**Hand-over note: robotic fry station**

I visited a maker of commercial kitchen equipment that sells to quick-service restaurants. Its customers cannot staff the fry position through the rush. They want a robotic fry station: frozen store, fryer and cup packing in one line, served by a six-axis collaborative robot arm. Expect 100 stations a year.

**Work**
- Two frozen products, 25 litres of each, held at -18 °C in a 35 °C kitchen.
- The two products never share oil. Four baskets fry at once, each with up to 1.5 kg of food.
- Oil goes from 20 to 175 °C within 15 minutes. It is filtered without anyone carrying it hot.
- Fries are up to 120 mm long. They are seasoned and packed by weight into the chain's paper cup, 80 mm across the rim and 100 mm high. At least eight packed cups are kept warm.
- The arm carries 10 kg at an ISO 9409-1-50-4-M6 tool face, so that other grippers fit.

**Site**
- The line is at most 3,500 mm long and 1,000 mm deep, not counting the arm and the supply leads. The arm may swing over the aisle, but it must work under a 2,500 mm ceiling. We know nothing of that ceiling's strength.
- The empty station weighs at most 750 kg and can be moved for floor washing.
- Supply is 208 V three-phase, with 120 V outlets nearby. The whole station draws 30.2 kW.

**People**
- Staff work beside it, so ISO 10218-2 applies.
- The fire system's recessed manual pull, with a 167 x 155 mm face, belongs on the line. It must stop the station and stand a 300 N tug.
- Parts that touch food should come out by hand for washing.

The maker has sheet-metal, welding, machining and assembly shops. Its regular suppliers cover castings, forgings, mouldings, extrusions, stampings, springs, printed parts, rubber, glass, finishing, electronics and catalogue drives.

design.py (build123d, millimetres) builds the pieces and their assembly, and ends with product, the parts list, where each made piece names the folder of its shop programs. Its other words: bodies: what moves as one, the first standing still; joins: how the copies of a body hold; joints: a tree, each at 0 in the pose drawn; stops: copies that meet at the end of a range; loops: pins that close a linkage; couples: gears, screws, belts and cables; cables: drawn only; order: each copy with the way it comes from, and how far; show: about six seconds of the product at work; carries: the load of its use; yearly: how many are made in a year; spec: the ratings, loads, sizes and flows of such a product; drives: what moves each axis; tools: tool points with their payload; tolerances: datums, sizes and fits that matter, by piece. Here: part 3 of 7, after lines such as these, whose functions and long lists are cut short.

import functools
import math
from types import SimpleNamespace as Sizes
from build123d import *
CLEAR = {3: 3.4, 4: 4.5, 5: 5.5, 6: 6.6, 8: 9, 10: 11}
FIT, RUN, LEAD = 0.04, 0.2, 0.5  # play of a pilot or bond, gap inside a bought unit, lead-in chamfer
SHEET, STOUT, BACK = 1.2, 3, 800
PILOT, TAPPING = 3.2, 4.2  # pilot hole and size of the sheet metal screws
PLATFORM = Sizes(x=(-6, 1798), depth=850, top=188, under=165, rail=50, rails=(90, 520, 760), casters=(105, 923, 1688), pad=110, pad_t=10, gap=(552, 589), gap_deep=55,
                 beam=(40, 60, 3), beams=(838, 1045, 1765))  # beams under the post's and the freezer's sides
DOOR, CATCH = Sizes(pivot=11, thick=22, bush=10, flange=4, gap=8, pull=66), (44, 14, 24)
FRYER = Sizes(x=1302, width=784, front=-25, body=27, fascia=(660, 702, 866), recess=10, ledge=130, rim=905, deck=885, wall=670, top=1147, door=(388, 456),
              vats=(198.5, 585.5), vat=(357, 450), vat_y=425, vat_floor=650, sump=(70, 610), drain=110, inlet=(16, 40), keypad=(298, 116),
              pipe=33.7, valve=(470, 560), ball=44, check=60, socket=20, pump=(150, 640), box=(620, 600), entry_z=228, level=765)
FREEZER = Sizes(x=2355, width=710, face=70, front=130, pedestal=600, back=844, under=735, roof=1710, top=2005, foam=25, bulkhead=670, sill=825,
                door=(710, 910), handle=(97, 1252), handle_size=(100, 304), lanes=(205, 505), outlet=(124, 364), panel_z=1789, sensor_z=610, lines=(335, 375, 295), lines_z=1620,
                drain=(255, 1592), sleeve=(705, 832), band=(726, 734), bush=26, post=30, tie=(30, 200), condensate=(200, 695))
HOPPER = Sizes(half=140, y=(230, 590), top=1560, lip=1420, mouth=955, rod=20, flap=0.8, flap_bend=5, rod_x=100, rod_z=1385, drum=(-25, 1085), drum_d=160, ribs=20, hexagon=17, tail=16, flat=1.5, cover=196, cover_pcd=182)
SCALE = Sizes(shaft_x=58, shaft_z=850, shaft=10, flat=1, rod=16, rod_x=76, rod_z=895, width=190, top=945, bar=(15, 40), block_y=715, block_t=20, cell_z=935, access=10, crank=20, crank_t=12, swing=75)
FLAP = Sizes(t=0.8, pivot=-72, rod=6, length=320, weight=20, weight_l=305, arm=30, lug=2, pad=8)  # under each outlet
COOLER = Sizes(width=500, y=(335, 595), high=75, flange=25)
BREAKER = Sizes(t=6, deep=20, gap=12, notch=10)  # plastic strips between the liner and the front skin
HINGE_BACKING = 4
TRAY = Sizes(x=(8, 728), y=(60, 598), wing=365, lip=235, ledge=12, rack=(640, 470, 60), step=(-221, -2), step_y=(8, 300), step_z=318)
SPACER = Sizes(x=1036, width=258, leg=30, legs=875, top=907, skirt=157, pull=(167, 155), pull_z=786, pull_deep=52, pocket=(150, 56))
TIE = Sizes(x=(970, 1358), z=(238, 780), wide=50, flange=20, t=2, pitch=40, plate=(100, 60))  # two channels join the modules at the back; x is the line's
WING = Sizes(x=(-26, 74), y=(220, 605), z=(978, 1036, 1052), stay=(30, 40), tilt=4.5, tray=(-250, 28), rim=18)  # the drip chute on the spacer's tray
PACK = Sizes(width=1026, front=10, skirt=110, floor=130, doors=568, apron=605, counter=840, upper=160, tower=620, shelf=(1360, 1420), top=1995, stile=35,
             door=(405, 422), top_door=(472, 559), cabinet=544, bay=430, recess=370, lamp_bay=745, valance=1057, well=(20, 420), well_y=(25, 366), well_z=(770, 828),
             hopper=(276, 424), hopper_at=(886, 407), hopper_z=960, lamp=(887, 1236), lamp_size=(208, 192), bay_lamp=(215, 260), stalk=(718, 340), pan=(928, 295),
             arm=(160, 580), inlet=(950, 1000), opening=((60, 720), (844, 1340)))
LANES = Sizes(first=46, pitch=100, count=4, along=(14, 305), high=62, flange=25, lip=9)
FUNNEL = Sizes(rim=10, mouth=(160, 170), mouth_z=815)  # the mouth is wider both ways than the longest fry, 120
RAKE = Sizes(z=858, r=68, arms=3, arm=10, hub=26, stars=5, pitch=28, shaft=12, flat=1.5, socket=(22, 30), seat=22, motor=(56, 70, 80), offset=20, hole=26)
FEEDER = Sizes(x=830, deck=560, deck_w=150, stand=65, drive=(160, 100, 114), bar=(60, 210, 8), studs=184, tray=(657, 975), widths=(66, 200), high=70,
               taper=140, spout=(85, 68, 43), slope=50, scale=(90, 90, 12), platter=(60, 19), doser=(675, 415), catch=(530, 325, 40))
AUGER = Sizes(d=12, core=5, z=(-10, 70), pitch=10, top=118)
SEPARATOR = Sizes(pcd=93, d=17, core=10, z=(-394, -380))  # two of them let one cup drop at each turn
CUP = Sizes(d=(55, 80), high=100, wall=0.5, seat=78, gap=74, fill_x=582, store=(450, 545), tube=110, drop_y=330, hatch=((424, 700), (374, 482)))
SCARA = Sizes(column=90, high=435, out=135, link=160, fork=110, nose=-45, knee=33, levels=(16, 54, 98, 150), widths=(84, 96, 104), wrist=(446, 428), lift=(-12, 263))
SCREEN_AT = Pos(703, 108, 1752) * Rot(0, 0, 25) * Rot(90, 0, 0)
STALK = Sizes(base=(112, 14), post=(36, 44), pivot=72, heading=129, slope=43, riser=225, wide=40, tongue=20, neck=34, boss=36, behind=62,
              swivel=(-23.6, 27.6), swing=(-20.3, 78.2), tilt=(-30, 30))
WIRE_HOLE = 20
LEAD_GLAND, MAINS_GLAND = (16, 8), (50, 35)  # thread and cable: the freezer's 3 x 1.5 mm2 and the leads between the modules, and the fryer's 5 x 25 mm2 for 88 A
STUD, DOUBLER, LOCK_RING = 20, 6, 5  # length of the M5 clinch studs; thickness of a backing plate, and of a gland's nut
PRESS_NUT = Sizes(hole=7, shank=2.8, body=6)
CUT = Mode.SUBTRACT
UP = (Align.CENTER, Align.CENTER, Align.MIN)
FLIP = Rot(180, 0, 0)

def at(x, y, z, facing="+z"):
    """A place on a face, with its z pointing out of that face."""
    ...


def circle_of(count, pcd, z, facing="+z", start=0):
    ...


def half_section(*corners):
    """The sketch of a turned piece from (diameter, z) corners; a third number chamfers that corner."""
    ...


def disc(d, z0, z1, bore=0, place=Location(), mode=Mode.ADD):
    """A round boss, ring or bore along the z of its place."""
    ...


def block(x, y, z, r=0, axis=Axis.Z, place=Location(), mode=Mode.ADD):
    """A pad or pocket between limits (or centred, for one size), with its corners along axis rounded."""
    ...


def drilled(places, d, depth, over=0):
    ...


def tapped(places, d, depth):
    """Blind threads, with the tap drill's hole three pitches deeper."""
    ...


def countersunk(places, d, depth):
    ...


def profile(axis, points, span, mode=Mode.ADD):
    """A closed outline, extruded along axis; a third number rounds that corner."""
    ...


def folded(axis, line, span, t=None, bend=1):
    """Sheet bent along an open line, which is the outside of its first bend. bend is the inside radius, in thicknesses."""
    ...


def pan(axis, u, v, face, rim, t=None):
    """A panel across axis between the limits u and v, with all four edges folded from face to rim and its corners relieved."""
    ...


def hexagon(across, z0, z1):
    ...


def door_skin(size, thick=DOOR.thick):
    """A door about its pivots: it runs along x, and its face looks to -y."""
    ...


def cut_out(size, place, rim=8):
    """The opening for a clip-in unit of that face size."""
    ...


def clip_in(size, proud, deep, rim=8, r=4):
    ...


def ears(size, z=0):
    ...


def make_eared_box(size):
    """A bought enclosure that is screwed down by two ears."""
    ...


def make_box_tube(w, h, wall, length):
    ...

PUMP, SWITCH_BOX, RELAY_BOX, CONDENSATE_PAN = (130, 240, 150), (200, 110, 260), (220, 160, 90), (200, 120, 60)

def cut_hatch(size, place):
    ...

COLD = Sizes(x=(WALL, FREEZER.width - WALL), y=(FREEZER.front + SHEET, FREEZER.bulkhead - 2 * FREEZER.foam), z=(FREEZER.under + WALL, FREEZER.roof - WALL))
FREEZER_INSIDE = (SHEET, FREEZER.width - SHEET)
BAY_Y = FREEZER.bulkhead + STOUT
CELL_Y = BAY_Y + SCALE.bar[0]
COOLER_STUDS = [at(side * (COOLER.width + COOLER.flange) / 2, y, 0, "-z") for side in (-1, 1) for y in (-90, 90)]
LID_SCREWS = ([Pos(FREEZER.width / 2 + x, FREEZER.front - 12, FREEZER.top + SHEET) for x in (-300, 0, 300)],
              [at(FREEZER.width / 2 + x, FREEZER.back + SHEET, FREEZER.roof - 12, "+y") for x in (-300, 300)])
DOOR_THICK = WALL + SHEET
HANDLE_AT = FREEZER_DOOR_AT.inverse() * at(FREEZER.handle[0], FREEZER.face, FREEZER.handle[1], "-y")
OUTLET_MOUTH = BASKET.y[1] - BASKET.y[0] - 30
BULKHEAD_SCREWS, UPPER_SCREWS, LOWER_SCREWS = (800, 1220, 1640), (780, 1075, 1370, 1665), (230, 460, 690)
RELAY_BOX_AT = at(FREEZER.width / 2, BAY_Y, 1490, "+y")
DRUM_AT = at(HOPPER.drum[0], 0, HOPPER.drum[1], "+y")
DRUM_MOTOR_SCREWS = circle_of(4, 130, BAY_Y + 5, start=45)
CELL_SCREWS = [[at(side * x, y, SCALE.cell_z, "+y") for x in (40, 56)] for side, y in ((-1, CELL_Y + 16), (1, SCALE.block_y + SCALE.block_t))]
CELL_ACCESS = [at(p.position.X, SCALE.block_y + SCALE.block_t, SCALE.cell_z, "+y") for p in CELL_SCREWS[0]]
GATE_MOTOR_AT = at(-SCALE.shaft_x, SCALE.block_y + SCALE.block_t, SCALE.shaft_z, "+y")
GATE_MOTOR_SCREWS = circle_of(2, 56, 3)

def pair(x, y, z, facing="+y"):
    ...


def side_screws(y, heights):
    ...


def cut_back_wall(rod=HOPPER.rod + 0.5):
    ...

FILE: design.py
def make_throat_strip(end):
    """Four of them line the foam between collar and sleeve, so that no steel leads the cold out"""
    (w, d), t = (v / 2 - SHEET for v in FREEZER.outlet), BREAKER.t
    with BuildPart() as strip:
        block(*((2 * w, (d, d + t)) if end else ((w, w + t), 2 * (d + t))), (FREEZER.under + SHEET, COLD.z[0]))
    return strip.part


def make_outlet_heater():
    """Keeps the sleeve and the flap's seat dry and free of ice"""
    with BuildPart() as band:
        block(*[v + 3 for v in FREEZER.outlet], FREEZER.band, r=1.5)
        block(*FREEZER.outlet, FREEZER.band, mode=CUT)
    return band.part


FLAP_AT = Pos(FLAP.pivot, 0, FREEZER.sleeve[0] - FLAP.t - FLAP.rod / 2)
FLAP_ROD, WEIGHT_DROP = FREEZER.outlet[1] + 2 * FLAP.lug + 6, (FLAP.weight - FLAP.rod) / 2
FLAP_SWING = round(math.degrees(math.asin((FREEZER.under - FLAP.weight / 2 - FLAP_AT.position.Z) / math.hypot(FLAP.arm, WEIGHT_DROP)) + math.atan2(WEIGHT_DROP, FLAP.arm)), 1)


def make_outlet_flap():
    """A weight on its tail keeps it shut against the cold air; 60 g of fries open it"""
    z = (FLAP.rod / 2, FLAP.rod / 2 + FLAP.t)
    with BuildPart() as flap:
        block((-FLAP.arm - 4, FREEZER.outlet[0] / 2 + 2 - FLAP.pivot), FLAP.length, z, r=2)
        block(16, FREEZER.outlet[1] - 1, z, r=2)  # its ears keep it between the lugs
    return flap.part


def make_flap_pad():
    """Lies inside the sleeve and keeps the cold off the flap"""
    z = FLAP.rod / 2 + FLAP.t
    with BuildPart() as pad:
        block(FREEZER.outlet[0] - 8, OUTLET_MOUTH - 6, (z, z + FLAP.pad), r=4, place=Pos(-FLAP.pivot, 0, 0))
    return pad.part


def make_flap_lug():
    with BuildPart() as lug:
        block((-8, 36), (0, FLAP.lug), (-8, 24), r=4, axis=Axis.Y)
        drilled([at(0, 0, 0, "-y")], FLAP.rod + 0.3, FLAP.lug)
    return lug.part


def make_round_bar(d, length):
    with BuildPart() as bar:
        disc(d, -length / 2, length / 2)
    return bar.part


LIP_RUN, LIP_RISE = (FREEZER.outlet[1] - OUTLET_MOUTH) / 2 - SHEET - 0.3, 70
LIP_AT = Pos(0, OUTLET_MOUTH / 2, FREEZER.sleeve[0]) * Rot(math.degrees(math.atan2(LIP_RISE, LIP_RUN)), 0, 0)


def make_outlet_lip():
    """Narrows the outlet to 30 less than a basket's length"""
    with BuildPart() as lip:
        block(FREEZER.outlet[0] - 2 * SHEET, (0, math.hypot(LIP_RUN, LIP_RISE)), (0, SHEET))
    return lip.part


def bulkhead_nuts():
    """Behind the drum motors and the relay box, and inside both flanges."""
    lanes = [Pos(x, 0, 0) * DRUM_AT * p for x in FREEZER.lanes for p in DRUM_MOTOR_SCREWS]
    web = [at(p.position.X, FREEZER.bulkhead, p.position.Z, "-y") for p in lanes + [RELAY_BOX_AT * ear for ear in ears(RELAY_BOX)]]
    return web + [p * Pos(0, 0, -SHEET - STOUT) * FLIP for side in side_screws(FREEZER.bulkhead + 18, BULKHEAD_SCREWS) for p in side]


def make_bulkhead():
    f, (left, right) = FREEZER, FREEZER_INSIDE
    with BuildPart() as plate:
        folded("z", [(left, f.bulkhead + 30), (left, f.bulkhead), (right, f.bulkhead), (right, f.bulkhead + 30)], (f.under + SHEET, f.roof - SHEET), STOUT)
        cut_back_wall(CLEAR[6])
        drilled(bulkhead_nuts(), PRESS_NUT.hole, STOUT)
    return plate.part


def cell_seats():
    return [Pos(x, 0, 0) * p * Pos(0, 0, -16) for x in FREEZER.lanes for p in CELL_SCREWS[0]]


def rod_seats():
    return [Pos(x, 0, 0) * p for x in FREEZER.lanes for p in pair(HOPPER.rod_x, CELL_Y, SCALE.cell_z)]


def make_weigh_bar():
    """Two of them run from flange to flange of the bulkhead: the lower carries both load cells, the upper the four hopper rods"""
    s, inset = SCALE, SHEET + 2 * STOUT
    with BuildPart() as bar:
        block((inset, FREEZER.width - inset), (BAY_Y, CELL_Y), (s.cell_z - s.bar[1] / 2, s.cell_z + s.bar[1] / 2))
        drilled(cell_seats(), 5, s.bar[0])
        drilled(rod_seats(), CLEAR[6], s.bar[0])
    return bar.part


def make_rear_panel(span, screws):
    f, (left, right) = FREEZER, FREEZER_INSIDE
    with BuildPart() as panel:
        folded("z", [(left, f.back - 25), (left, f.back), (right, f.back), (right, f.back - 25)], span)
        drilled(sum(side_screws(f.back - 14, screws), []), PILOT, 3)
        if span[1] == f.roof:
            drilled(LID_SCREWS[1], PILOT, 3)
        with BuildSketch(Plane(at(f.width / 2, f.back, span[1] - 120, "+y"))):  # vents
            with GridLocations(130, 22, 4, 4):
                SlotOverall(100, 8)
        extrude(amount=-SHEET, mode=CUT)
    return panel.part


def make_freezer_door():
    with BuildPart() as door:
        door_skin(FREEZER.door, DOOR_THICK)
        cut_out(FREEZER.handle_size, HANDLE_AT, 4)
    return door.part


def make_door_insulation():
    (width, high), face = FREEZER.door, SHEET - DOOR.pivot
    with BuildPart() as foam:
        block((8, width - DOOR.pivot - 3), (face, face + FREEZER.foam), high - 6)
        block(*FREEZER.handle_size, 200, r=4, place=HANDLE_AT, mode=CUT)
        for z in (-high / 2, high / 2):
            block(140, 200, 140, place=Pos(0, 0, z), mode=CUT)  # kept away from the hinges' welds
    return foam.part


def make_handle_insulation():
    w, h = FREEZER.handle_size
    with BuildPart() as foam:
        block(w - 3, h - 3, (-51, -36))
    return foam.part


def make_hinge_backing():
    """Spreads the hinge's load over the thin flange"""
    with BuildPart() as plate:
        block((-8, 66), (-8, DOOR_THICK - DOOR.pivot - 3), (0, HINGE_BACKING), r=2)
        block((-9, DOOR.bush / 2), (-9, DOOR.bush / 2), 20, r=1, mode=CUT)
    return plate.part


def make_door_liner():
    (width, high), back = FREEZER.door, DOOR_THICK - DOOR.pivot
    with BuildPart() as liner:
        block((SHEET - DOOR.pivot + 0.3, width - DOOR.pivot - SHEET - 0.3), (back - SHEET, back), high - 2 * SHEET - 0.6)
    return liner.part


def make_door_gasket():
    width, high = FREEZER.door
    with BuildPart() as gasket:
        with BuildSketch(Plane(at(width / 2 - DOOR.pivot, DOOR_THICK - DOOR.pivot, 0, "+y"))):
            RectangleRounded(width - 56, high - 20, 6)
            RectangleRounded(width - 96, high - 60, 2, mode=CUT)
        extrude(amount=FREEZER.front - FREEZER.face - DOOR_THICK + 1)  # squeezed by 1 when shut
    return gasket.part


def make_recessed_handle():
    w, h = FREEZER.handle_size
    with BuildPart() as handle:
        clip_in((w, h), 2, 36, 4)
        block(w - 14, h - 14, (-33, 2), r=3, mode=CUT)
        block((-w / 2, 22 - w / 2), h - 10, (0, 2))  # finger lip
    return handle.part


def make_handle_back():
    w, h = FREEZER.handle_size
    with BuildPart() as back:
        block(w - 15, h - 15, (-33, SHEET - 33), r=3)
    return back.part


def make_hinge_bracket():
    f = FREEZER
    top = f.roof - f.door[1] - 2 * DOOR.gap
    with BuildPart() as bracket:
        folded("x", [(f.face, top), (f.front, top), (f.front, f.under + 6)], (f.width - 60, f.width - SHEET), 5)
    return bracket.part


CONDENSER_AT = Pos(FREEZER.width / 2, 440, FREEZER.roof)
CONDENSER_FEET = [Pos(x, y, 0) for x in (-130, 210) for y in (-160, 160)]


def make_condensing_unit():
    with BuildPart() as unit:
        block(480, 360, (0, 12), r=10)
        block((-235, -165), 330, (12, 262))  # condenser
        disc(230, -165, -95, place=at(0, 0, 137, "+x"))  # fan
        with Locations((110, 0, 12)):
            Cylinder(95, 210, align=UP)  # compressor
        fillet(unit.edges(Select.LAST).sort_by(Axis.Z)[-1], 60)
        drilled([p * FLIP for p in CONDENSER_FEET], 6, 12)
    return unit.part


def make_evaporator():
    """It hangs at the back of the room and breathes through its nose, so the hoppers' low fronts are free for loading."""
    c, half = COOLER, (COOLER.y[1] - COOLER.y[0]) / 2
    with BuildPart() as cooler:
        profile("x", [(-half, 0), (-half, -20), (20 - half, -c.high), (half, -c.high), (half, 0)], (-c.width / 2, c.width / 2))
        block(c.width + 2 * c.flange, 2 * half, (-2, 0))
        block(c.width - 80, (-half, 30 - half), (-62, -26), mode=CUT)
        drilled([p * FLIP for p in COOLER_STUDS], 6, 2)
    return cooler.part


def make_condensate_pan():
    w, d, h = CONDENSATE_PAN
    with BuildPart() as tub:
        add(make_eared_box(CONDENSATE_PAN))
        block(w - 4, d - 4, (12, h), r=6, mode=CUT)
    return tub.part


# The dispensing path, once in each lane
def cover_screws(z):
    return [DRUM_AT * p for p in circle_of(3, HOPPER.cover_pcd, z, "-z", 30)]


def make_hopper_end(front):
    h, top = HOPPER, HOPPER.lip if front else HOPPER.top
    with BuildPart() as end:
        profile("y", [(-h.half, top, 4), (h.half, top, 4), (h.half, 1050), (50, h.mouth), (-50, h.mouth), (-h.half, 1000, 4)], (0, SHEET))
        drilled(pair(h.rod_x, SHEET, h.rod_z), CLEAR[6] if front else h.rod + 0.5, SHEET)
        disc(h.drum_d + 4 if front else 22, 0, SHEET, place=DRUM_AT, mode=CUT)
        if front:
            drilled(cover_screws(0), 5, SHEET)
    return end.part


def make_hopper_wall(line):
    h = HOPPER
    with BuildPart() as wall:
        folded("y", line, h.y)
        profile("x", [(h.y[0], h.lip), (COOLER.y[0], h.top), (h.y[0], h.top)], (-h.half, h.half), CUT)
    return wall.part


DEFLECTOR = [(-HOPPER.half, HOPPER.top), (-HOPPER.half, 1270), (HOPPER.drum[0], 1175)]
SHROUD = [(-112, 1230), (-112, 1020), (-50, HOPPER.mouth)]
CHUTE = [(HOPPER.half, HOPPER.top), (HOPPER.half, 1050), (50, HOPPER.mouth)]


def make_hopper_flap():
    x = HOPPER.half - SHEET
    with BuildPart() as flap:
        folded("y", [(x, 1230), (x, 1200), (52, 1130)], (HOPPER.y[0] + 3, HOPPER.y[1] - 3), HOPPER.flap, HOPPER.flap_bend)
    return flap.part


def drum_section():
    """Ribbed rim, four spokes and a hexagon bore."""
    r = HOPPER.drum_d / 2
    with BuildSketch() as section:
        Circle(r - 14)
        with PolarLocations(r - 8, HOPPER.ribs):
            SlotOverall(16, 4)
        Circle(r - 17, mode=CUT)
        Rectangle(2 * r - 31, 3)
        Rectangle(3, 2 * r - 31)
        Circle(13)
        RegularPolygon(HOPPER.hexagon / 2 + 0.15, 6, major_radius=False, mode=CUT)
    return section.sketch


def make_drum():
    with BuildPart() as drum:
        extrude(drum_section(), amount=HOPPER.y[1] - HOPPER.y[0] - 2)
    return drum.part


DRUM_JOURNAL, DRUM_TAIL, DRUM_HUB = (HOPPER.y[0] - 10, HOPPER.y[0] - SHEET + 0.5), (HOPPER.y[1] + 10, BAY_Y + 50), (BAY_Y + 6, BAY_Y + 66)


def make_drum_shaft():
    """A hexagon in the drum, round in the wall's seal. The end of its flat and its front shoulder keep it between the motor's hub and the drum's cover."""
    h, (front, shoulder), (neck, end) = HOPPER, DRUM_JOURNAL, DRUM_TAIL
    with BuildPart() as shaft:
        hexagon(h.hexagon, shoulder, neck)
        revolve(half_section((0, front), (13.9, front, 1), (13.9, neck), (h.tail - 0.1, neck), (h.tail - 0.1, end, 1), (0, end)), Axis.Z)
        block((h.tail / 2 - h.flat, h.tail), h.tail, (DRUM_HUB[0] - 0.5, end), mode=CUT)
    return shaft.part


def make_drum_cover():
    """Closes the drum's opening and is its front bearing."""
    h, face = HOPPER, HOPPER.y[0] - SHEET
    with BuildPart() as cover:
        disc(h.cover, face - 8, face, bore=14, place=DRUM_AT)
        drilled(cover_screws(face - 8), 6, 8)
    return cover.part


def make_drum_motor():
    with BuildPart() as motor:
        block(112, 112, (BAY_Y, BAY_Y + 5), r=8)
        block(78, 78, (BAY_Y, DRUM_HUB[1] + 4), r=12)
        disc(62, 0, 170, place=at(0, 0, BAY_Y + 38, "-y"))
        disc(32.1, DRUM_HUB[0] - 0.1, DRUM_HUB[1] + 0.1, mode=CUT)
        disc(FREEZER.bush + 3, BAY_Y, DRUM_HUB[0], mode=CUT)
        drilled(DRUM_MOTOR_SCREWS, CLEAR[5], 5)
    return motor.part


def make_drum_motor_hub():
    h = HOPPER
    with BuildPart() as hub:
        disc(32, *DRUM_HUB, bore=h.tail)
        block((h.tail / 2 - h.flat + 0.05, h.tail / 2 + 1), h.tail, DRUM_HUB)
    return hub.part


HOPPER_ROD, BUCKET_ROD = FREEZER.bulkhead - HOPPER.y[0], SCALE.block_y - HOPPER.y[0] + 8


def make_support_rod(d, length, both):
    with BuildPart() as rod:
        disc(d, 0, length)
        tapped([Pos(0, 0, length), FLIP][:1 + both], 6, 15)
    return rod.part


def make_bucket_end():
    s = SCALE
    with BuildPart() as end:
        block(s.width, (0, 2), (s.shaft_z - 10, s.rod_z + s.rod), r=6, axis=Axis.Y)
        drilled(pair(s.shaft_x, 2, s.shaft_z), s.shaft + 2, 2)
        drilled(pair(s.rod_x, 2, s.rod_z), s.rod + 0.2, 2)
    return end.part


BUCKET_HALF = (HOPPER.y[1] - HOPPER.y[0]) / 2 - 2


def make_bucket_side():
    with BuildPart() as side:
        folded("y", [(52, SCALE.shaft_z + 7), (52, SCALE.top - 20), (70, SCALE.top - 1)], (-BUCKET_HALF, BUCKET_HALF))
    return side.part


def make_bucket_wall():
    """Its two saddles sit on the rods, so the bucket lifts out for washing and leaves its doors bare."""
    s, slot = SCALE, SCALE.rod + 0.4
    with BuildPart() as wall:
        block(s.width, (0, SHEET), (s.shaft_z + 7, s.top), r=4, axis=Axis.Y)
        for x in (-s.rod_x, s.rod_x):
            disc(slot, 0, SHEET, place=at(x, 0, s.rod_z - 0.2, "+y"), mode=CUT)
            block(slot, (0, SHEET), (s.shaft_z, s.rod_z - 0.2), place=Pos(x, 0, 0), mode=CUT)
    return wall.part


GATE_Y, CRANK_Y = HOPPER.y[0] - 6, SCALE.block_y - SCALE.crank_t - 4.3
GATE_SHAFT, GATE_FLAT = SCALE.block_y + SCALE.block_t + 14 - GATE_Y, SCALE.shaft / 2 - SCALE.flat
GATE_FLATS = (CRANK_Y - GATE_Y, CRANK_Y - GATE_Y + SCALE.crank_t), (GATE_SHAFT - 13, GATE_SHAFT)
CRANK_TURNS = [Rot(0, 0, side * (90 + SCALE.swing / 2)) for side in (-1, 1)]


def make_gate_shaft():
    """One flat takes the crank's set screw, the other the motor's hub"""
    with BuildPart() as shaft:
        disc(SCALE.shaft, 0, GATE_SHAFT)
        for span in GATE_FLATS:
            block((GATE_FLAT, SCALE.shaft), SCALE.shaft, span, mode=CUT)
    return shaft.part


def make_gate_bush():
    d = SCALE.shaft
    with BuildPart() as bush:
        revolve(half_section((d + 0.3, 1), (d + 8, 1), (d + 8, 0), (d + 2, 0), (d + 2, -2), (d + 2.8, -2), (d + 1.6, -3.2), (d + 0.3, -3.2)), Axis.Z)
    return bush.part


def make_outlet_door():
    with BuildPart() as door:
        block((SCALE.shaft / 2, SCALE.shaft_x - 1), HOPPER.y[1] - HOPPER.y[0] - 3.4, 2)
    return door.part


def make_gate_crank():
    t = SCALE.crank_t
    with BuildPart() as crank:
        block((-11, SCALE.crank + 8), 20, (0, t), r=5)
        revolve(half_section((0, 0), (SCALE.shaft + FIT + 2 * LEAD, 0), (SCALE.shaft + FIT, LEAD), (SCALE.shaft + FIT, t), (0, t)), Axis.Z, mode=CUT)
        drilled([Pos(SCALE.crank, 0, t)], 6, t)
        drilled([at(-11, 0, t / 2, "-x")], 4, 8)
    return crank.part


CRANK_RISE = SCALE.crank * math.cos(math.radians(SCALE.swing / 2))
LINK_LENGTH = 2 * math.hypot(SCALE.shaft_x, CRANK_RISE)


def make_gate_link():
    with BuildPart() as link:
        with BuildSketch():
            with Locations((LINK_LENGTH / 2, 0)):
                SlotCenterToCenter(LINK_LENGTH, 13)
                with GridLocations(LINK_LENGTH, 0, 2, 1):
                    Circle(3.1, mode=CUT)
        extrude(amount=STOUT)
    return link.part


def make_weigh_block():
    s, back = SCALE, SCALE.block_y + SCALE.block_t
    with BuildPart() as weigh:
        block(196, (s.block_y, back), (s.shaft_z - 22, s.cell_z + 16), r=10, axis=Axis.Y)
        drilled(pair(s.shaft_x, back, s.shaft_z), s.shaft + 0.1, s.block_t)
        drilled(pair(s.rod_x, back, s.rod_z), CLEAR[6], s.block_t)
        drilled(CELL_SCREWS[1], CLEAR[5], s.block_t)
        drilled(CELL_ACCESS, s.access, s.block_t)  # the load cell's own screws come out through these
        tapped([GATE_MOTOR_AT * p * Pos(0, 0, -3) for p in GATE_MOTOR_SCREWS], 4, 9)
    return weigh.part


def make_load_cell():
    with BuildPart() as cell:
        profile("z", [(-65, CELL_Y), (-30, CELL_Y), (-30, CELL_Y + 3), (65, CELL_Y + 3), (65, SCALE.block_y), (30, SCALE.block_y), (30, CELL_Y + 16), (-65, CELL_Y + 16)],
                (SCALE.cell_z - 15, SCALE.cell_z + 15))
        block(44, (CELL_Y, SCALE.block_y), (SCALE.cell_z - 10, SCALE.cell_z + 10), r=9, axis=Axis.Y, mode=CUT)
        drilled(CELL_SCREWS[0], CLEAR[5], 16)
        drilled(CELL_SCREWS[1], 5, SCALE.block_t + 12)
    return cell.part


def make_gate_motor():
    with BuildPart() as motor:
        block(68, 42, (0, 3), r=6)
        disc(42, 0, 95)
        disc(18.1, 0, 20, mode=CUT)
        drilled(GATE_MOTOR_SCREWS, CLEAR[4], 3)
    return motor.part


def make_gate_motor_hub():
    with BuildPart() as hub:
        disc(18, 2, 19, bore=SCALE.shaft + FIT)
        block((GATE_FLAT + FIT / 2, 6), 9, (2, 19))
    return hub.part


def make_drip_tray():
    """With its wings welded on all round it holds 17 litres, and it draws out to be emptied."""
    t, z, (front, rear) = TRAY, PLATFORM.top, TRAY.y
    with BuildPart() as tray:
        folded("x", [(front + t.ledge, t.lip), (front, t.lip), (front, z), (rear, z), (rear, t.lip)], (t.x[0] + SHEET, t.x[1] - SHEET))
    return tray.part


def make_drip_tray_wing():
    t, z, (front, rear) = TRAY, PLATFORM.top, TRAY.y
    with BuildPart() as wing:
        profile("x", [(front, z, 2 * SHEET), (rear, z, 2 * SHEET), (rear, t.wing, 3), (front + 70, t.wing, 10), (front, t.wing - 80, 10)], (0, SHEET))
    return wing.part


def make_wire_rack():
    w, d, h = TRAY.rack
    with BuildPart() as rack:
        for k in range(5):
            y = (k - 2) * (d - 6) / 4
            profile("y", [(-w / 2, 0), (-w / 2, h - 2, 14), (w / 2, h - 2, 14), (w / 2, 0), (w / 2 - 6, 0), (w / 2 - 6, h - 8, 8), (6 - w / 2, h - 8, 8), (6 - w / 2, 0)], (y - 3, y + 3))
        with BuildSketch(Plane.XZ):
            with Locations((0, h - 1.5)), GridLocations(26, 0, 24, 1):
                RegularPolygon(1.7, 6)
        extrude(amount=d / 2, both=True)
    return rack.part


def make_step_cover():
    t = TRAY
    with BuildPart() as cover:
        pan("z", t.step, t.step_y, t.step_z, PLATFORM.top)
    return cover.part


def make_drip_trough():
    left = FRYER.x + FRYER.width - FREEZER.x
    with BuildPart() as trough:
        folded("y", [(left, 440), (left, 400), (TRAY.x[0] + 12, TRAY.wing + 1)], (130, TRAY.y[1]))
    return trough.part


# ---------------------------------------------------------------- spacer
FIRE_PULL_AT = at(SPACER.width / 2, STOUT, SPACER.pull_z, "-y")
POCKET_AT = at(BACK / 2, STOUT, SPACER.pull_z, "-y")
PULL_SCREWS = circle_of(2, 100, -SPACER.pull_deep - STOUT, "-z")
CRUMB_TRAY_AT = Pos(SPACER.width - 2.5 * SHEET, 0, SPACER.top) * Rot(0, WING.tilt, 0)


def make_spacer_leg():
    with BuildPart() as leg:
        add(make_box_tube(SPACER.leg, SPACER.leg, 1.5, SPACER.legs))
        drilled([at(0, SPACER.leg / 2, z, "+y") for z in TIE.z], PILOT, 2)  # for the tie bars behind the rear legs
    return leg.part


def make_spacer_panel(width, pull=False, pocket=False):
    s = SPACER
    with BuildPart() as panel:
        folded("z", [(s.leg, s.leg - 5), (s.leg, STOUT), (width - s.leg, STOUT), (width - s.leg, s.leg - 5)], (s.skirt, s.legs))
        if pull:
            cut_out(s.pull, FIRE_PULL_AT)
        if pocket:
            cut_out(s.pocket, POCKET_AT, 4)
    return panel.part


def make_pocket_pull():
    w, h = SPACER.pocket
    with BuildPart() as pull:
        clip_in((w, h), 2, 24, 4)
        block(w - 14, h - 14, (-22, 2), r=6, mode=CUT)
    return pull.part


def make_spacer_top():
    with BuildPart() as top:
        pan("z", (0, SPACER.width), (0, BACK), SPACER.top, SPACER.legs)
    return top.part


def make_crumb_tray():
    """It leans on the spacer's edge, and its low end lies over the fryer."""
    with BuildPart() as tray:
        pan("z", WING.tray, (WING.y[0] + SHEET, WING.y[1] - SHEET), 0, WING.rim)
    return tray.part


def make_wing_cheek():
    (low, high), (lip, knee, top) = WING.x, WING.z
    with BuildPart() as cheek:
        profile("y", [(low, lip - 2, 1), (low, top, 2), (high, top, 2), (high, knee - 2, 2)], (0, SHEET))
    return cheek.part


def make_wing_stay():
    """Stands edgewise behind the tray and carries the wing. The tray's high end lies on its step"""
    (low, high), (lip, knee, _), (step, inset) = WING.x, WING.z, WING.stay
    inner, outer = ((CRUMB_TRAY_AT * Pos(WING.tray[0] + x, 0, 0)).position for x in (-SHEET, step))
    with BuildPart() as stay:
        folded("y", [(outer.X, SPACER.top), (outer.X, outer.Z), (inner.X, inner.Z), (inner.X, lip + (knee - lip) * (inner.X - SHEET - low) / (high - low))],
               (WING.y[0] + inset, WING.y[1] - inset))
    return stay.part


def make_receiver_wing():
    (low, high), (lip, knee, top) = WING.x, WING.z
    with BuildPart() as wing:
        folded("y", [(low, lip), (high, knee), (high, top)], (WING.y[0] + SHEET, WING.y[1] - SHEET))
    return wing.part


def make_fire_pull_cup():
    w, h = SPACER.pull
    with BuildPart() as cup:
        clip_in((w, h), 2, 44, r=14)
        block(w - 22, h - 22, (-42, 2), r=18, mode=CUT)
        block(74, (h / 2 - 32, h / 2 - 8), (0, 3), r=2)
        for place in PULL_SCREWS:
            disc(14, -STOUT - 9, -STOUT, place=place)
        drilled(PULL_SCREWS, 5, STOUT + 9.4)
    return cup.part


def make_pull_bracket():
    """Takes a hard pull on the fire handle into the spacer's legs"""
    s, inside = SPACER, SPACER.leg + SHEET
    back = 2 * STOUT + s.pull_deep
    with BuildPart() as bracket:
        folded("z", [(inside, 8), (inside, back), (s.width - inside, back), (s.width - inside, 8)], (s.pull_z - 30, s.pull_z + 30), STOUT)
        drilled([FIRE_PULL_AT * p for p in PULL_SCREWS], CLEAR[5], STOUT)
    return bracket.part


def make_fire_pull():
    with BuildPart() as pull:
        revolve(half_section((0, -42), (112, -42), (112, -30, 6), (40, -26), (36, -10, 3), (0, -10)), Axis.Z)
        disc(66, -22, -16, bore=54, place=Pos(0, -18, 0))
    return pull.part


TIE_BOLTS = circle_of(2, TIE.pitch, 0)
TIE_SCREWS = [at(SPACER.x + x, BACK + TIE.t, 0, "+y") for x in (SPACER.leg / 2, SPACER.width - SPACER.leg / 2)]
BOND = [at(x, BACK, TIE.z[1] - 90, "+y") * Rot(0, 0, turn) for x, turn in zip(TIE.x, (180, 0))]  # studs of the earth wire from packing cabinet to fryer


def tie_plates(end):
    """End 0 is on the packing cabinet's back, end 1 on the fryer's."""
    return [at(TIE.x[end], BACK, z, "+y") for z in TIE.z]


def tie_bolts(end):
    return [plate * bolt for plate in tie_plates(end) for bolt in TIE_BOLTS]


def make_tie_bar():
    t, half = TIE, TIE.wide / 2
    with BuildPart() as bar:
        folded("x", [(BACK + t.flange, -half), (BACK, -half), (BACK, half), (BACK + t.flange, half)], (t.x[0] - t.pitch, t.x[1] + t.pitch), t.t)
        drilled([at(x, BACK + t.t, 0, "+y") * bolt for x in t.x for bolt in TIE_BOLTS], 7, t.t)
        drilled(TIE_SCREWS, 5.5, t.t)
    return bar.part


def make_tie_plate():
    """Welded inside a back, beside its corner."""
    with BuildPart() as plate:
        block(*TIE.plate, (-DOUBLER, 0), r=6)
        drilled(TIE_BOLTS, 6, DOUBLER)
    return plate.part


# ---------------------------------------------------------------- packing cabinet
PACK_INSIDE = (SHEET, PACK.width - SHEET)
TOP_DOOR_AT = Pos(3 + DOOR.pivot, PACK.upper + DOOR.pivot, PACK.shelf[1] + DOOR.gap + PACK.top_door[1] / 2)
SMALL_SCREEN, SMALL_SCREEN_AT = (197, 127), at(140, -DOOR.pivot, -155, "-y")
LAMP_AT = at(PACK.lamp[0], PACK.tower, PACK.lamp[1], "-y")
PACK_STOP_AT = at(55, PACK.upper, sum(PACK.shelf) / 2, "-y")
STALK_AT, PACK_ARM_AT = Pos(*PACK.stalk, PACK.shelf[1]), Pos(*PACK.arm, PACK.counter)
TOWER_WIRES = [at(x, PACK.tower + SHEET, z, "+y") for x, z in ((55, sum(PACK.shelf) / 2), (55, 1550), (PACK.pan[0] - 40, 1445))]
PACK_INLETS = [at(PACK.inlet[0], BACK, PACK.inlet[1] + z, "+y") for z in (-50, 50, 0)]
PACK_EARTH = at(PACK.lamp[0] + 60, BACK - SHEET, PACK.lamp[1] + 60, "-y")
FOOT_SCREWS = circle_of(3, 84, STALK.base[1], start=70)
PACK_ARM_SCREWS = circle_of(4, 170, 4, start=45)
VESA_SCREWS = circle_of(4, 75 * math.sqrt(2), -32, "-z", 45)  # VESA 75
LAMP_SCREWS, LAMP_DEEP = [Pos(x, y, SHEET) for x in (-117, 117) for y in (9, 63)], 125
BULB_AT = Pos(0, 55, 20 - LAMP_DEEP) * Rot(35, 0, 0)  # it looks down into the receiver
PACK_HATCH, PACK_HATCH_AT = [b - a for a, b in PACK.opening], at(sum(PACK.opening[0]) / 2, BACK, sum(PACK.opening[1]) / 2, "+y")
BAY_LAMP_AT, BAY_LAMP_BOX = at(*PACK.bay_lamp, PACK.shelf[1] - SHEET, "-z"), (70, 70, 40)
CUP_STORE_AT, CUP_STORE_EARS = Pos(*CUP.store, PACK.shelf[1]), (CUP.tube + 6, 40)
FEED_Y = PACK.hopper_at[1]
FEEDER_AT, CUP_SCALE_AT = Pos(FEEDER.x, FEED_Y, FEEDER.deck + FEEDER.stand), Pos(CUP.fill_x, FEED_Y, FEEDER.deck)
FEEDER_NUTS, SCALE_NUTS = ([place * ear * FLIP for ear in ears(size, -STOUT)] for place, size in ((FEEDER_AT, FEEDER.drive), (CUP_SCALE_AT, FEEDER.scale)))
TRAY_FOOT_AT = FEEDER_AT * Pos(0, 0, FEEDER.drive[2] + FEEDER.bar[2])
TRAY_STUDS = circle_of(2, FEEDER.studs, STOUT, start=90)
DOSER_AT, DOSER_BOX = Pos(FEEDER.doser[0], CUP.hatch[1][1] + 45, PACK.counter), (56, 70, 100)
AUGER_AT, SEPARATORS = Pos(0, FEEDER.doser[1] - DOSER_AT.position.Y, 0), circle_of(2, SEPARATOR.pcd, 0)
RAKE_AT = at(PACK.hopper_at[0], PACK.tower + SHEET, RAKE.z, "+y")  # on the tower's back, where the motor's shaft passes it
RAKE_MOTOR_AT, RAKE_MIDDLE = RAKE_AT * Pos(0, -RAKE.offset, 0), FEED_Y - PACK.tower - SHEET
RAKE_SHAFT = (RAKE_MIDDLE - RAKE.pitch * (RAKE.stars - 1) / 2 - 8, RAKE.seat - RAKE.socket[1])
RAKE_SCREW = at(0, -RAKE.socket[0] / 2, RAKE_SHAFT[1] - 14, "-y")
COUNTER_DOUBLER = (PACK.well_y[1] + 4 - PACK.arm[1], BACK - 8 - PACK.arm[1])  # it carries the packing arm from the well's rear wall to the cabinet's back
SHELF_DOUBLER = (PACK.upper + 5 - PACK.stalk[1], PACK.tower - 5 - PACK.stalk[1])
COUNTER_WIRES = Pos(270, BACK - 50, PACK.counter)  # behind the packing arm, out of its forearm's sweep
CUP_Z = FEEDER.deck + FEEDER.platter[1] + 1

FORK_Z = CUP_Z + CUP.high * (CUP.seat - CUP.d[0]) / (CUP.d[1] - CUP.d[0]) - PACK.counter
FORK_SCREWS = circle_of(2, 22, SCARA.nose - STOUT, "-z", 90)


def scara_angles(x, y, heading):
    """Shoulder, elbow and wrist angle that bring the packing arm's wrist to a point, with its fork turned by heading from +x."""
    dx, dy = x - PACK.arm[0], y - PACK.arm[1] + SCARA.out
    half = math.degrees(math.acos(math.hypot(dx, dy) / (2 * SCARA.link)))
    shoulder = math.degrees(math.atan2(dy, dx)) - half
    return shoulder, 2 * half, heading - shoulder - 2 * half


SCARA_POSE = scara_angles(*SCARA.wrist, 0)
SCARA_SHOULDER = PACK_ARM_AT * Pos(0, -SCARA.out, 0) * Rot(0, 0, SCARA_POSE[0])
SCARA_ELBOW = SCARA_SHOULDER * Pos(SCARA.link, 0, 0) * Rot(0, 0, SCARA_POSE[1])
SCARA_WRIST = SCARA_ELBOW * Pos(SCARA.link, 0, 0) * Rot(0, 0, SCARA_POSE[2])


def make_packing_side(left):
    p = PACK
    front = [(p.upper, p.counter, 50), (p.upper, p.shelf[1]), (p.upper + 28, p.shelf[1]), (p.upper + 28, p.top)] if left else [(p.tower, p.counter), (p.tower, p.top)]
    with BuildPart() as side:
        profile("x", [(p.front, p.skirt), (p.front, p.counter, 2), *front, (BACK, p.top), (BACK, p.skirt)], (0, SHEET))
    return side.part


def make_packing_floor():
    p = PACK
    with BuildPart() as floor:
        pan("z", PACK_INSIDE, (p.front + SHEET, BACK - SHEET), p.floor, p.skirt, STOUT)
    return floor.part


def make_packing_back():
    with BuildPart() as back:
        block(PACK_INSIDE, (BACK - SHEET, BACK), (PACK.skirt, PACK.top))
        drilled(tie_bolts(0), CLEAR[8], SHEET)
        drilled(PACK_INLETS, LEAD_GLAND[0] + 0.4, SHEET)
        cut_hatch(PACK_HATCH, PACK_HATCH_AT)
    return back.part


def make_packing_front():
    p = PACK
    with BuildPart() as front:
        block(PACK_INSIDE, (p.front, p.front + SHEET), (p.skirt, p.apron))
        block((p.stile, p.width - p.stile), (0, 20), (p.floor, p.doors), r=1, axis=Axis.Y, mode=CUT)
    return front.part


def make_counter():
    p = PACK
    with BuildPart() as counter:
        folded("x", [(p.front, p.apron + 1), (p.front, p.counter), (BACK - SHEET, p.counter)], PACK_INSIDE)
        block(p.well, (p.well_y[0] + SHEET, p.well_y[1] - SHEET), (p.counter - 2, p.counter), r=3, mode=CUT)
        drilled([PACK_ARM_AT * screw for screw in PACK_ARM_SCREWS], CLEAR[5], 6)
        block(FUNNEL.mouth[0] + 36, FUNNEL.mouth[1] + 60, 4, r=6, place=Pos(*p.hopper_at, p.counter), mode=CUT)  # for the receiver's outlet
        block(*CUP.hatch, (p.counter - 2, p.counter), r=6, mode=CUT)  # for the cup and the doser's spout
        drilled([DOSER_AT * ear for ear in ears(DOSER_BOX)], 5, SHEET)
        drilled([COUNTER_WIRES], WIRE_HOLE, SHEET)
    return counter.part


def well_line():
    (front, back), top = PACK.well_y, PACK.counter - SHEET
    return [(front, top), (front, PACK.well_z[0]), (back, PACK.well_z[1]), (back, top)]


def make_holding_well():
    with BuildPart() as well:
        folded("x", well_line(), PACK.well)
    return well.part


def make_well_end():
    with BuildPart() as end:
        profile("x", well_line(), (0, SHEET))
    return end.part


WELL_SLOPE = math.atan2(PACK.well_z[1] - PACK.well_z[0], PACK.well_y[1] - PACK.well_y[0])
WELL_FLOOR = Pos(0, PACK.well_y[0], PACK.well_z[0]) * Rot(math.degrees(WELL_SLOPE), 0, 0) * Pos(0, 0, SHEET)


def make_lane_divider():
    """A Z-section whose top flange turns down again, so that no cut edge faces the hand."""
    n = LANES
    with BuildPart() as divider:
        folded("y", [(-n.lip, 0), (0, 0), (0, n.high - SHEET), (n.flange - 2 * SHEET, n.high - SHEET), (n.flange - 2 * SHEET, n.high - n.lip)], n.along)
    return divider.part


def make_tower_front():
    p = PACK
    with BuildPart() as tower:
        folded("x", [(p.tower, p.counter), (p.tower, p.top), (BACK - SHEET, p.top)], PACK_INSIDE)
        block(*p.lamp_size, 10, r=12, place=LAMP_AT, mode=CUT)
        drilled([LAMP_AT * screw for screw in LAMP_SCREWS], PILOT, 2 * SHEET)
        block(p.opening[0], (p.tower, p.tower + 2), (p.counter - 20, p.opening[1][1]), r=10, axis=Axis.Y, mode=CUT)  # the packing arm reaches through here
        drilled(TOWER_WIRES, WIRE_HOLE, SHEET)
        drilled([RAKE_AT], RAKE.hole, SHEET)
        drilled([RAKE_MOTOR_AT * ear for ear in ears(RAKE.motor)], 5, SHEET)
    return tower.part


def make_bay_wall():
    p = PACK
    with BuildPart() as wall:
        folded("z", [(p.bay, p.upper + SHEET), (p.bay, p.recess), (p.lamp_bay, p.recess), (p.lamp_bay, p.tower)], (p.counter, p.shelf[0]))
        block((605, 728), (p.recess - 3, p.recess + 3), (880, 968), r=8, axis=Axis.Y, mode=CUT)
    return wall.part


def make_valance():
    p = PACK
    with BuildPart() as valance:
        folded("x", [(p.upper, p.shelf[0]), (p.upper, p.valance), (p.upper + 20, p.valance)], (SHEET, p.bay))
    return valance.part


def make_shelf():
    p = PACK
    with BuildPart() as shelf:
        pan("z", (SHEET, p.width), (p.upper, p.tower), p.shelf[1], p.shelf[0])
        drilled([PACK_STOP_AT], 22.3, p.tower - p.upper)
        drilled([STALK_AT * screw for screw in FOOT_SCREWS], CLEAR[5], STALK.base[1] + SHEET)
        drilled([CUP_STORE_AT], CUP.tube + 2, SHEET)
        drilled([place * ear for place, size in ((CUP_STORE_AT, CUP_STORE_EARS), (BAY_LAMP_AT, BAY_LAMP_BOX)) for ear in ears(size)], 5, SHEET)
    return shelf.part


def make_upper_cabinet():
    p = PACK
    with BuildPart() as cabinet:
        folded("y", [(p.cabinet, p.shelf[1]), (p.cabinet, p.top + SHEET), (0, p.top + SHEET)], (p.upper, p.tower))
    return cabinet.part


def make_upper_door():
    with BuildPart() as door:
        door_skin(PACK.top_door)
        cut_out(SMALL_SCREEN, SMALL_SCREEN_AT)
    return door.part


def make_receiver_wall(rear=False):
    """Half of the receiving hopper."""
    w, d = PACK.hopper[0] / 2, PACK.hopper[1] / 2
    with BuildPart() as wall:
        folded("z", [(SHEET - w, -d), (w, -d), (w, d)], (PACK.counter, PACK.hopper_z - 2 * SHEET))
        if rear:
            drilled([at(0, -d, RAKE.z, "-y")], RAKE.hole, SHEET)
    return wall.part


def make_receiver_rim():
    z = (PACK.hopper_z - 2 * SHEET, PACK.hopper_z - SHEET)
    with BuildPart() as rim:
        block(*PACK.hopper, z, r=2 * SHEET)
        block(*[v - 2 * FUNNEL.rim + 3 for v in PACK.hopper], z, r=1, mode=CUT)
    return rim.part


def make_funnel_wall(end):
    """A long side or an end of the receiver's funnel, which hangs by its rim and lifts out for washing."""
    f, top, turn = FUNNEL, PACK.hopper_z, -1 if end else 1
    (out, half), (mouth, mouth_half) = [v / 2 - f.rim for v in PACK.hopper[::turn]], [v / 2 for v in f.mouth[::turn]]
    slant, face = math.hypot(out - mouth, top - f.mouth_z), Plane((out, 0, top), x_dir=(0, 1, 0), z_dir=(f.mouth_z - top, 0, out - mouth))
    with BuildPart() as wall:
        folded("y", [(out + f.rim, top), (out, top), (mouth, f.mouth_z)], (2 - half, half - 2))
        with BuildSketch(face):
            Polygon((half, 0), (half, slant), (mouth_half, slant), align=None)
            mirror(about=Plane.YZ)
        extrude(amount=-SHEET, mode=CUT)
        if end:  # it goes over the rake's shaft either way round
            with BuildSketch(face), Locations((0, slant)):
                SlotOverall(2 * slant * (RAKE.z + RAKE.shaft - f.mouth_z) / (top - f.mouth_z), RAKE.shaft + 4, rotation=90)
            extrude(amount=-SHEET, mode=CUT)
    return wall.part


def make_rake_star():
    k = RAKE
    with BuildPart() as star:
        with BuildSketch():
            Circle(k.hub / 2)
            with PolarLocations(k.r / 2, k.arms, start_angle=-90):  # it parks with one arm up, and then draws out over the tray
                SlotOverall(k.r, k.arm)
            Circle(k.shaft / 2 + 0.1, mode=CUT)
        extrude(amount=STOUT / 2, both=True)
    return star.part


def make_rake_shaft():
    k, (front, rear) = RAKE, RAKE_SHAFT
    with BuildPart() as shaft:
        revolve(half_section((0, front), (k.shaft, front, 1), (k.shaft, rear, 1), (0, rear)), Axis.Z)
        block((k.shaft / 2 - k.flat, k.shaft), k.shaft, (rear - k.seat + 2, rear), mode=CUT)
    return shaft.part


def rake_output(play, place=Location(), mode=Mode.ADD):
    disc(14 + 2 * play, -1, 30, place=place, mode=mode)
    disc(24 + 2 * play, 20 - play, 30 + play, place=place, mode=mode)


def make_rake_motor():
    with BuildPart() as motor:
        add(make_eared_box(RAKE.motor))
        rake_output(FIT, Pos(0, RAKE.offset, 0), CUT)
    return motor.part


def make_rake_motor_hub():
    k, (d, long) = RAKE, RAKE.socket
    with BuildPart() as hub:
        rake_output(0)
        revolve(half_section((0, -RUN), (d, -RUN), (d, -long, LEAD), (k.shaft + 0.1, -long, LEAD), (k.shaft + 0.1, k.seat - long), (0, k.seat - long)), Axis.Z)
        drilled([RAKE_SCREW], 4, d / 2)
    return hub.part


TRAY_LIP = Pos(FEEDER.tray[0], FEED_Y, TRAY_FOOT_AT.position.Z + STOUT)
CHEEK_Z = (3, FEEDER.high - 2)


def tray_half(z):
    """Half the tray's inside width, so high over its underside."""
    narrow, wide = FEEDER.widths
    flare = (wide - narrow) / 2 / FEEDER.high
    return narrow / 2 + z * flare - SHEET * math.hypot(1, flare)


CHEEK_OUT = tray_half(CHEEK_Z[1]) - tray_half(CHEEK_Z[0])


def tray_line():
    floor, (narrow, wide) = TRAY_LIP.position.Z, FEEDER.widths
    return [(FEED_Y + y / 2, z) for y, z in ((-wide, floor + FEEDER.high), (-narrow, floor), (narrow, floor), (wide, floor + FEEDER.high))]


def make_feeder_tray():
    with BuildPart() as tray:
        folded("x", tray_line(), FEEDER.tray)
    return tray.part


def make_feeder_tray_end():
    with BuildPart() as end:
        profile("x", [(*p, 2 * SHEET) for p in tray_line()], (FEEDER.tray[1], FEEDER.tray[1] + SHEET))
    return end.part


def make_feeder_cheek():
    """Two of them narrow the tray to its spout and turn the fries lengthwise."""
    low, high = CHEEK_Z
    with BuildPart() as cheek:
        profile("y", [(0, low, 0.5), (math.hypot(FEEDER.taper, CHEEK_OUT), high, 0.5), (0, high, 1)], (0, SHEET))
    return cheek.part


def make_feeder_spout():
    """The fries slide down it end first. It is as wide as the tray's floor and ends 5 over the cup, where that is 69 wide."""
    (long, wide, high), lean, root = FEEDER.spout, math.tan(math.radians(FEEDER.slope)), 2.5 * SHEET
    with BuildPart() as spout:
        folded("x", [(-wide / 2, root), (-wide / 2, 0), (wide / 2, 0), (wide / 2, root)], (-long, 0))
        for y in (-wide / 2, wide / 2 - SHEET):  # both ends of its sides stand upright
            profile("y", [(-long, root), (root * lean, root), (high * lean, high, 1), ((high - root) * lean - long, high, 5)], (y, y + SHEET))
    return spout.part


def make_feeder_tray_foot():
    with BuildPart() as foot:
        block(*FEEDER.bar[:2], (0, STOUT), r=6)
        drilled(TRAY_STUDS, 6, STOUT)
    return foot.part


def make_feeder_deck():
    top, (front, back) = FEEDER.deck, (FEED_Y + side * FEEDER.deck_w / 2 for side in (-1, 1))
    with BuildPart() as deck:
        folded("x", [(front, top - 35), (front, top), (back, top), (back, top - 35)], PACK_INSIDE, STOUT)
        drilled(SCALE_NUTS, PRESS_NUT.hole, STOUT)
    return deck.part


def make_feeder_stand():
    f, top, half = FEEDER, FEEDER.deck + FEEDER.stand, FEEDER.drive[0] / 2 + 22
    front, back = (FEED_Y + side * (f.drive[1] / 2 + 2 * STOUT) for side in (-1, 1))
    with BuildPart() as stand:
        folded("x", [(front, f.deck), (front, top), (back, top), (back, f.deck)], (f.x - half, f.x + half), STOUT)
        drilled(FEEDER_NUTS, PRESS_NUT.hole, STOUT)
    return stand.part


def make_cup_scale():
    """Only its platter weighs."""
    with BuildPart() as scale:
        add(make_eared_box(FEEDER.scale))
        disc(FEEDER.platter[0], 0, FEEDER.platter[1])
    return scale.part


def make_catch_pan():
    """On the cabinet's floor, for crumbs and salt"""
    w, d, h = FEEDER.catch
    with BuildPart() as tub:
        block(w, d, (h - 0.8, h), r=20)  # GN 1/1
        block(w - 30, d - 30, (0, h), r=25)
        block(w - 31.6, d - 31.6, (0.8, h), r=24.2, mode=CUT)
    return tub.part


def make_feeder_drive():
    high, (w, d, t) = FEEDER.drive[2], FEEDER.bar
    with BuildPart() as drive:
        add(make_eared_box(FEEDER.drive))
        block(w, d, (high, high + t), r=6)
        for stud in TRAY_STUDS:
            disc(5, high, high + t + 10, place=stud)
    return drive.part


def make_seasoning_doser():
    """Motor, drive tube, spout and jar; the jar is filled through the window."""
    a = AUGER
    with BuildPart() as doser:
        add(make_eared_box(DOSER_BOX))
        disc(22, AUGER_AT.position.Y, 0, place=at(0, 0, 45, "+y"))
        add(Solid.revolve(half_section((0, -12), (16, -12), (16, 30), (26, 30), (26, 65), (78, 85), (78, 125, 4), (0, 125)), 360, Axis.Z).moved(AUGER_AT))
        room = half_section((0, -12), (a.d + 2 * RUN, -12), (a.d + 2 * RUN, 62), (74, 86), (74, a.top - 10), (0, a.top - 10))
        add(Solid.revolve(room, 360, Axis.Z).moved(AUGER_AT), mode=CUT)
        headed_pin(a.core, a.top - 12, a.top, FIT, AUGER_AT, CUT)
    return doser.part


def headed_pin(d, z0, z1, play=0, place=Location(), mode=Mode.ADD):
    """The journal and collar on which a part turns inside a bought unit, or their seat."""
    disc(d + 2 * play, z0, z1, place=place, mode=mode)
    disc(1.3 * d + 2 * play, z1 - 3 - play, z1 + play, place=place, mode=mode)


def make_doser_auger():
    """Its flight is drawn as slanted discs"""
    a = AUGER
    with BuildPart() as auger:
        headed_pin(a.core, a.z[0], a.top)
        for z in range(a.z[0] + 4, a.z[1], a.pitch):
            disc(a.d, -0.6, 0.6, place=Pos(0, 0, z) * Rot(20, 0, 0))
        block(56, 2, (88, 92))  # stirs the jar
    return auger.part


def make_cup_separator():
    """The stack stands on its lower ledge. Half a turn on, the upper ledge has taken the second cup's rim, and the first drops."""
    k, (low, high) = SEPARATOR, SEPARATOR.z
    with BuildPart() as wheel:
        disc(k.core, low, high)
        for z, start in ((low, 80), (low + 7, -100)):
            revolve(half_section((k.core - 1, z), (k.d, z), (k.d, z + 1), (k.core - 1, z + 2)).rotate(Axis.Z, start), Axis.Z, 200)
        headed_pin(4, high, high + 16)
    return wheel.part


def make_cup_dispenser():
    with BuildPart() as store:
        block(CUP_STORE_EARS[0] + 40, CUP_STORE_EARS[1], (0, 3), r=6)
        disc(CUP.tube, -400, 120)
        disc(CUP.d[1] + 6, -400, 120, mode=CUT)
        drilled(ears(CUP_STORE_EARS, 3), CLEAR[5], 3)
        for place in SEPARATORS:
            low, high = SEPARATOR.z
            block(30, SEPARATOR.d + 3, (low - 1, high + RUN), place=place, mode=CUT)
            headed_pin(4, high, high + 16, FIT, place, CUT)
    return store.part


def make_cup():
    (foot, rim), high, wall = CUP.d, CUP.high, CUP.wall
    with BuildPart() as cup:
        revolve(half_section((0, 0), (foot, 0), (rim, high), (rim - 2 * wall, high), (foot - 2 * wall, wall), (0, wall)), Axis.Z)
    return cup.part


def make_cup_fork():
    """The cup hangs in it by its taper. Lowered 20 past a standing cup, it draws back off it"""
    reach, half, knee = SCARA.fork, CUP.seat / 2 + 9, SCARA.knee
    with BuildPart() as fork:
        folded("y", [(-18, SCARA.nose), (knee, SCARA.nose), (knee, FORK_Z), (knee + 6, FORK_Z)], (-18, 18), STOUT)
        fillet(fork.edges().filter_by(Axis.Z).group_by(Axis.X)[0], 12)
        side = [(knee + 6, 18), (reach - half - 16, 18, 10), (reach - 34, half, 20), (reach + 24, half, 4)]
        profile("z", side + [(x, -y, *r) for x, y, *r in side[::-1]], (FORK_Z - STOUT, FORK_Z))
        drilled([Pos(reach, 0, FORK_Z)], CUP.seat, STOUT)
        block((reach, reach + half), CUP.gap, (FORK_Z - STOUT, FORK_Z), mode=CUT)
        drilled(FORK_SCREWS, CLEAR[4], STOUT)
    return fork.part


def make_heat_lamp():
    w, h = PACK.lamp_size
    with BuildPart() as lamp:
        block(w + 42, h + 16, (0, SHEET), r=6)
        block(w - 1, h - 1, (-LAMP_DEEP, 0), r=12)
        block(w - 4, h - 4, (2 - LAMP_DEEP, 2), r=10, mode=CUT)
        disc(40, -22, 0, place=BULB_AT)
        drilled(LAMP_SCREWS, 5, SHEET)
    return lamp.part


def make_lamp_bulb():
    with BuildPart() as bulb:
        revolve(half_section((0, 0), (36, 0), (40, 33), (120, 73), (120, 83), (90, 96), (45, 102), (0, 103)), Axis.Z)
    return bulb.part


def make_bay_lamp():
    """Hangs behind the valance, 350 over the cups"""
    with BuildPart() as lamp:
        add(make_eared_box(BAY_LAMP_BOX))
        revolve(half_section((0, 40), (56, 40), (56, 80), (150, 140), (150, 170), (146, 170), (146, 142), (120, 142), (90, 158), (0, 164)), Axis.Z)
    return lamp.part


def column_slide(z, play, mode):
    block(40 + 2 * play, (-35 - play, play - 15), z, mode=mode)
    block(24 + 2 * play, (-SCARA.column / 2 - 2, -35), z, mode=mode)


def arm_pivot(place, play, mode):
    """The headed pin of one of the packing arm's joints, or its seat."""
    disc(30 + 2 * play, -play, 22, place=place, mode=mode)
    disc(40 + 2 * play, 22 - play, 28 + play, place=place, mode=mode)


def make_packing_arm_base():
    s = SCARA
    with BuildPart() as base:
        block(140, 140, (0, 4), r=8)
        block(s.column, s.column, (0, s.high), r=16)
        column_slide((s.levels[2] + s.lift[0] - 1, s.levels[3] + s.lift[1] + 1), FIT, CUT)
        drilled(PACK_ARM_SCREWS, CLEAR[5], 4)
    return base.part


def make_packing_carriage():
    s, z = SCARA, (SCARA.levels[2] + RUN, SCARA.levels[3])
    with BuildPart() as carriage:
        column_slide(z, 0, Mode.ADD)
        block(80, (-s.out, -s.column / 2 - 1), z)
        disc(s.widths[2], *z, place=Pos(0, -s.out, 0))
        arm_pivot(Pos(0, -s.out, s.levels[2]), FIT, CUT)
    return carriage.part


def make_packing_link(level):
    """The upper link is level 1, the lower one level 0."""
    s, (low, high) = SCARA, SCARA.levels[level:level + 2]
    with BuildPart() as link:
        with BuildSketch(Plane.XY.offset(low + RUN)):
            SlotCenterPoint((s.link / 2, 0), (s.link, 0), s.widths[level])
        extrude(amount=high - low - RUN)
        arm_pivot(Pos(0, 0, high), 0, Mode.ADD)
        arm_pivot(Pos(s.link, 0, low), FIT, CUT)
    return link.part


def make_packing_spindle():
    with BuildPart() as spindle:
        disc(20, SCARA.nose, SCARA.levels[0])
        disc(34, SCARA.nose, SCARA.nose + 10)
        arm_pivot(Pos(0, 0, SCARA.levels[0]), 0, Mode.ADD)
        drilled(FORK_SCREWS, 4, STOUT + 9)
    return spindle.part


def make_order_screen():
    with BuildPart() as screen:
        block(285, 185, (-28, 0), r=12)
        block(222, 130, (-0.6, 0), mode=CUT)
        drilled(VESA_SCREWS, 4, 12)
    return screen.part


SCREEN_PIVOT = at(0, 0, -STALK.behind, "+x")
STALK_TURRET = STALK_AT * Rot(0, 0, STALK.heading)
STALK_BAR = Pos(0, 0, STALK.pivot) * Rot(0, -STALK.slope, 0)
STALK_KNUCKLE = STALK_BAR * Pos(STALK.riser, 0, 0) * Rot(0, STALK.slope, 0)
STALK_ARM = Pos((STALK_TURRET * STALK_KNUCKLE).position) * Pos(0, 0, STALK.neck + RUN)


def stalk_tongue(place, root):
    """The eye that one of the riser's forks is bolted to, with its washers and the bolt's heads."""
    k, across = STALK, place * at(0, 0, 0, "+y")
    disc(k.post[0] - 6, -k.tongue / 2, k.tongue / 2, place=across)
    block(k.post[0] - 10, k.tongue, (0, root), place=place)
    disc(14, -k.wide / 2 - 2, k.wide / 2 + 2, place=across)


def make_stalk_base():
    (d, high), (post, top) = STALK.base, STALK.post
    with BuildPart() as base:
        revolve(half_section((0, 0), (d, 0), (d, high, 2), (post, high, 1), (post, top, LEAD), (0, top)), Axis.Z)
        headed_pin(16, 0, 26, FIT, at(0, 0, top, "-z"), CUT)
        countersunk(FOOT_SCREWS, 5, high)
    return base.part


def make_stalk_riser():
    """Turret, forked bar and knuckle, locked together by two bolts. The link under the bar carries the screen's lead."""
    k, (post, low), under = STALK, STALK.post, 2 - STALK.boss / 2
    with BuildPart() as bar:
        with BuildSketch(Plane.XZ):
            SlotCenterPoint((k.riser / 2, 0), (k.riser, 0), k.boss - 2)
        extrude(amount=k.wide, both=True)
        block((-k.boss, k.riser + k.boss), k.wide, k.boss - 4, r=11, axis=Axis.X, mode=Mode.INTERSECT)
        for x in (0, k.riser):
            block(k.boss + 8, k.tongue + 2, k.boss, place=Pos(x, 0, 0), mode=CUT)
        profile("y", [(10, under + 1), (k.riser - 22, under + 1), (k.riser - 22, under - 1), (k.riser, under - 1), (k.riser - 8, under - 18, 5), (10, under - 18, 5)], (-14, 14))
        block((0, k.riser), 12, (under - 14, under - 1), mode=CUT)
    with BuildPart() as riser:
        add(bar.part.moved(STALK_BAR))
        disc(post, low + RUN, low + 8)
        headed_pin(16, -1, 26, place=at(0, 0, low, "-z"))
        stalk_tongue(Pos(0, 0, k.pivot), low + 4 - k.pivot)
        disc(k.wide + 4, k.neck - 14, k.neck, place=STALK_KNUCKLE)
        stalk_tongue(STALK_KNUCKLE, k.neck - 10)
        headed_pin(16, k.neck, k.neck + 26, place=STALK_KNUCKLE)
    return riser.part


def make_stalk_arm():
    """From its boss on the knuckle to the eye of the screen's head."""
    k, head = STALK, STALK_ARM.inverse() * SCREEN_AT
    start, wrist = Vector(0, 0, k.boss / 2), (head * Pos(0, 0, -k.behind - k.wide - 2)).position
    run = wrist - start
    with BuildPart() as arm:
        for middle in (start, wrist):
            add(Solid.revolve(half_section((0, -k.boss / 2), (k.wide, -k.boss / 2), (k.wide, k.boss / 2, 2), (0, k.boss / 2)), 360, Axis.Z).moved(Pos(middle)))
        block(k.wide - 10, 22, (0, run.length), r=8, place=Plane(start, x_dir=run.cross(Vector(0, 0, 1)), z_dir=run).location)
        block(k.tongue, 20, (-k.behind - k.wide - 2, -k.behind), place=head)
        disc(28, -k.tongue / 2, k.tongue / 2, place=head * SCREEN_PIVOT)
        disc(8 + 2 * FIT, -k.tongue, k.tongue, place=head * SCREEN_PIVOT, mode=CUT)
        headed_pin(16, -1, 26 - RUN, FIT, mode=CUT)
    return arm.part


def make_stalk_head():
    k, inside = STALK, STALK.tongue / 2 + FIT
    with BuildPart() as head:
        block(95, 95, (-32, -28), r=8)  # VESA 75
        for span in ((inside, inside + 6), (-inside - 6, -inside)):
            block(span, 30, (-k.behind, -32))
            disc(k.boss + 4, *span, place=SCREEN_PIVOT)
        disc(8, -inside - 8, inside + 8, place=SCREEN_PIVOT)
        for side in (-1, 1):  # the two bars that end the tilt
            block(2 * inside + 2, (side * 10, side * 14), (-17, -11), place=Pos(0, 0, -k.behind) * Rot(side * k.tilt[1], 0, 0))
        drilled(VESA_SCREWS, CLEAR[4], 4)
    return head.part


def make_seasoning_pan():
    with BuildPart() as tub:
        for wall, mode in ((0, Mode.ADD), (2.5, CUT)):
            for z, w, d in ((wall, 148, 134), (85, 162, 148)):
                with BuildSketch(Plane.XY.offset(z)):
                    RectangleRounded(w - 2 * wall, d - 2 * wall, 18 - wall)
            loft(mode=mode)
            if not wall:
                block(176, 162, (82, 85), r=14)  # GN 1/6
    return tub.part


def make_seasoning_funnel():
    flare, high = 24, 48
    slant = math.hypot(flare, high)
    with BuildPart() as funnel:
        for axis, out, half, turns in (("y", 84, 80, (0, 180)), ("x", 80, 84, (90, 270))):
            folded(axis, [(-out - flare, high), (-out, 0), (out, 0), (out + flare, high)], (3 - half, half - 3))
            for turn in turns:  # the flanges widen until they close the corners
                with BuildSketch(Plane(Rot(0, 0, turn) * Plane((out, 0, 0), x_dir=(0, 1, 0), z_dir=(high, 0, -flare)).location)):
                    Polygon((3 - half, 3), (half - 3, 3), (half + flare - 2, slant), (2 - half - flare, slant), align=None)
                extrude(amount=-SHEET)
        block(120, 100, 4, r=15, mode=CUT)
    return funnel.part


def make_pan_holder():
    with BuildPart() as holder:
        folded("y", [(-93, 96), (-93, 0), (93, 0), (93, 96)], (-80, 80))
        fillet(holder.edges().filter_by(Axis.X).group_by(Axis.Z)[-1], 8)
    return holder.part


# ---------------------------------------------------------------- where each copy goes, and in which order
PIECES, PLACES, BODIES = {}, {}, {"frame": []}
JOINS, JOINTS, STOPS, LOOPS, COUPLES, DRIVES, CABLES = [], [], [], [], [], [], []
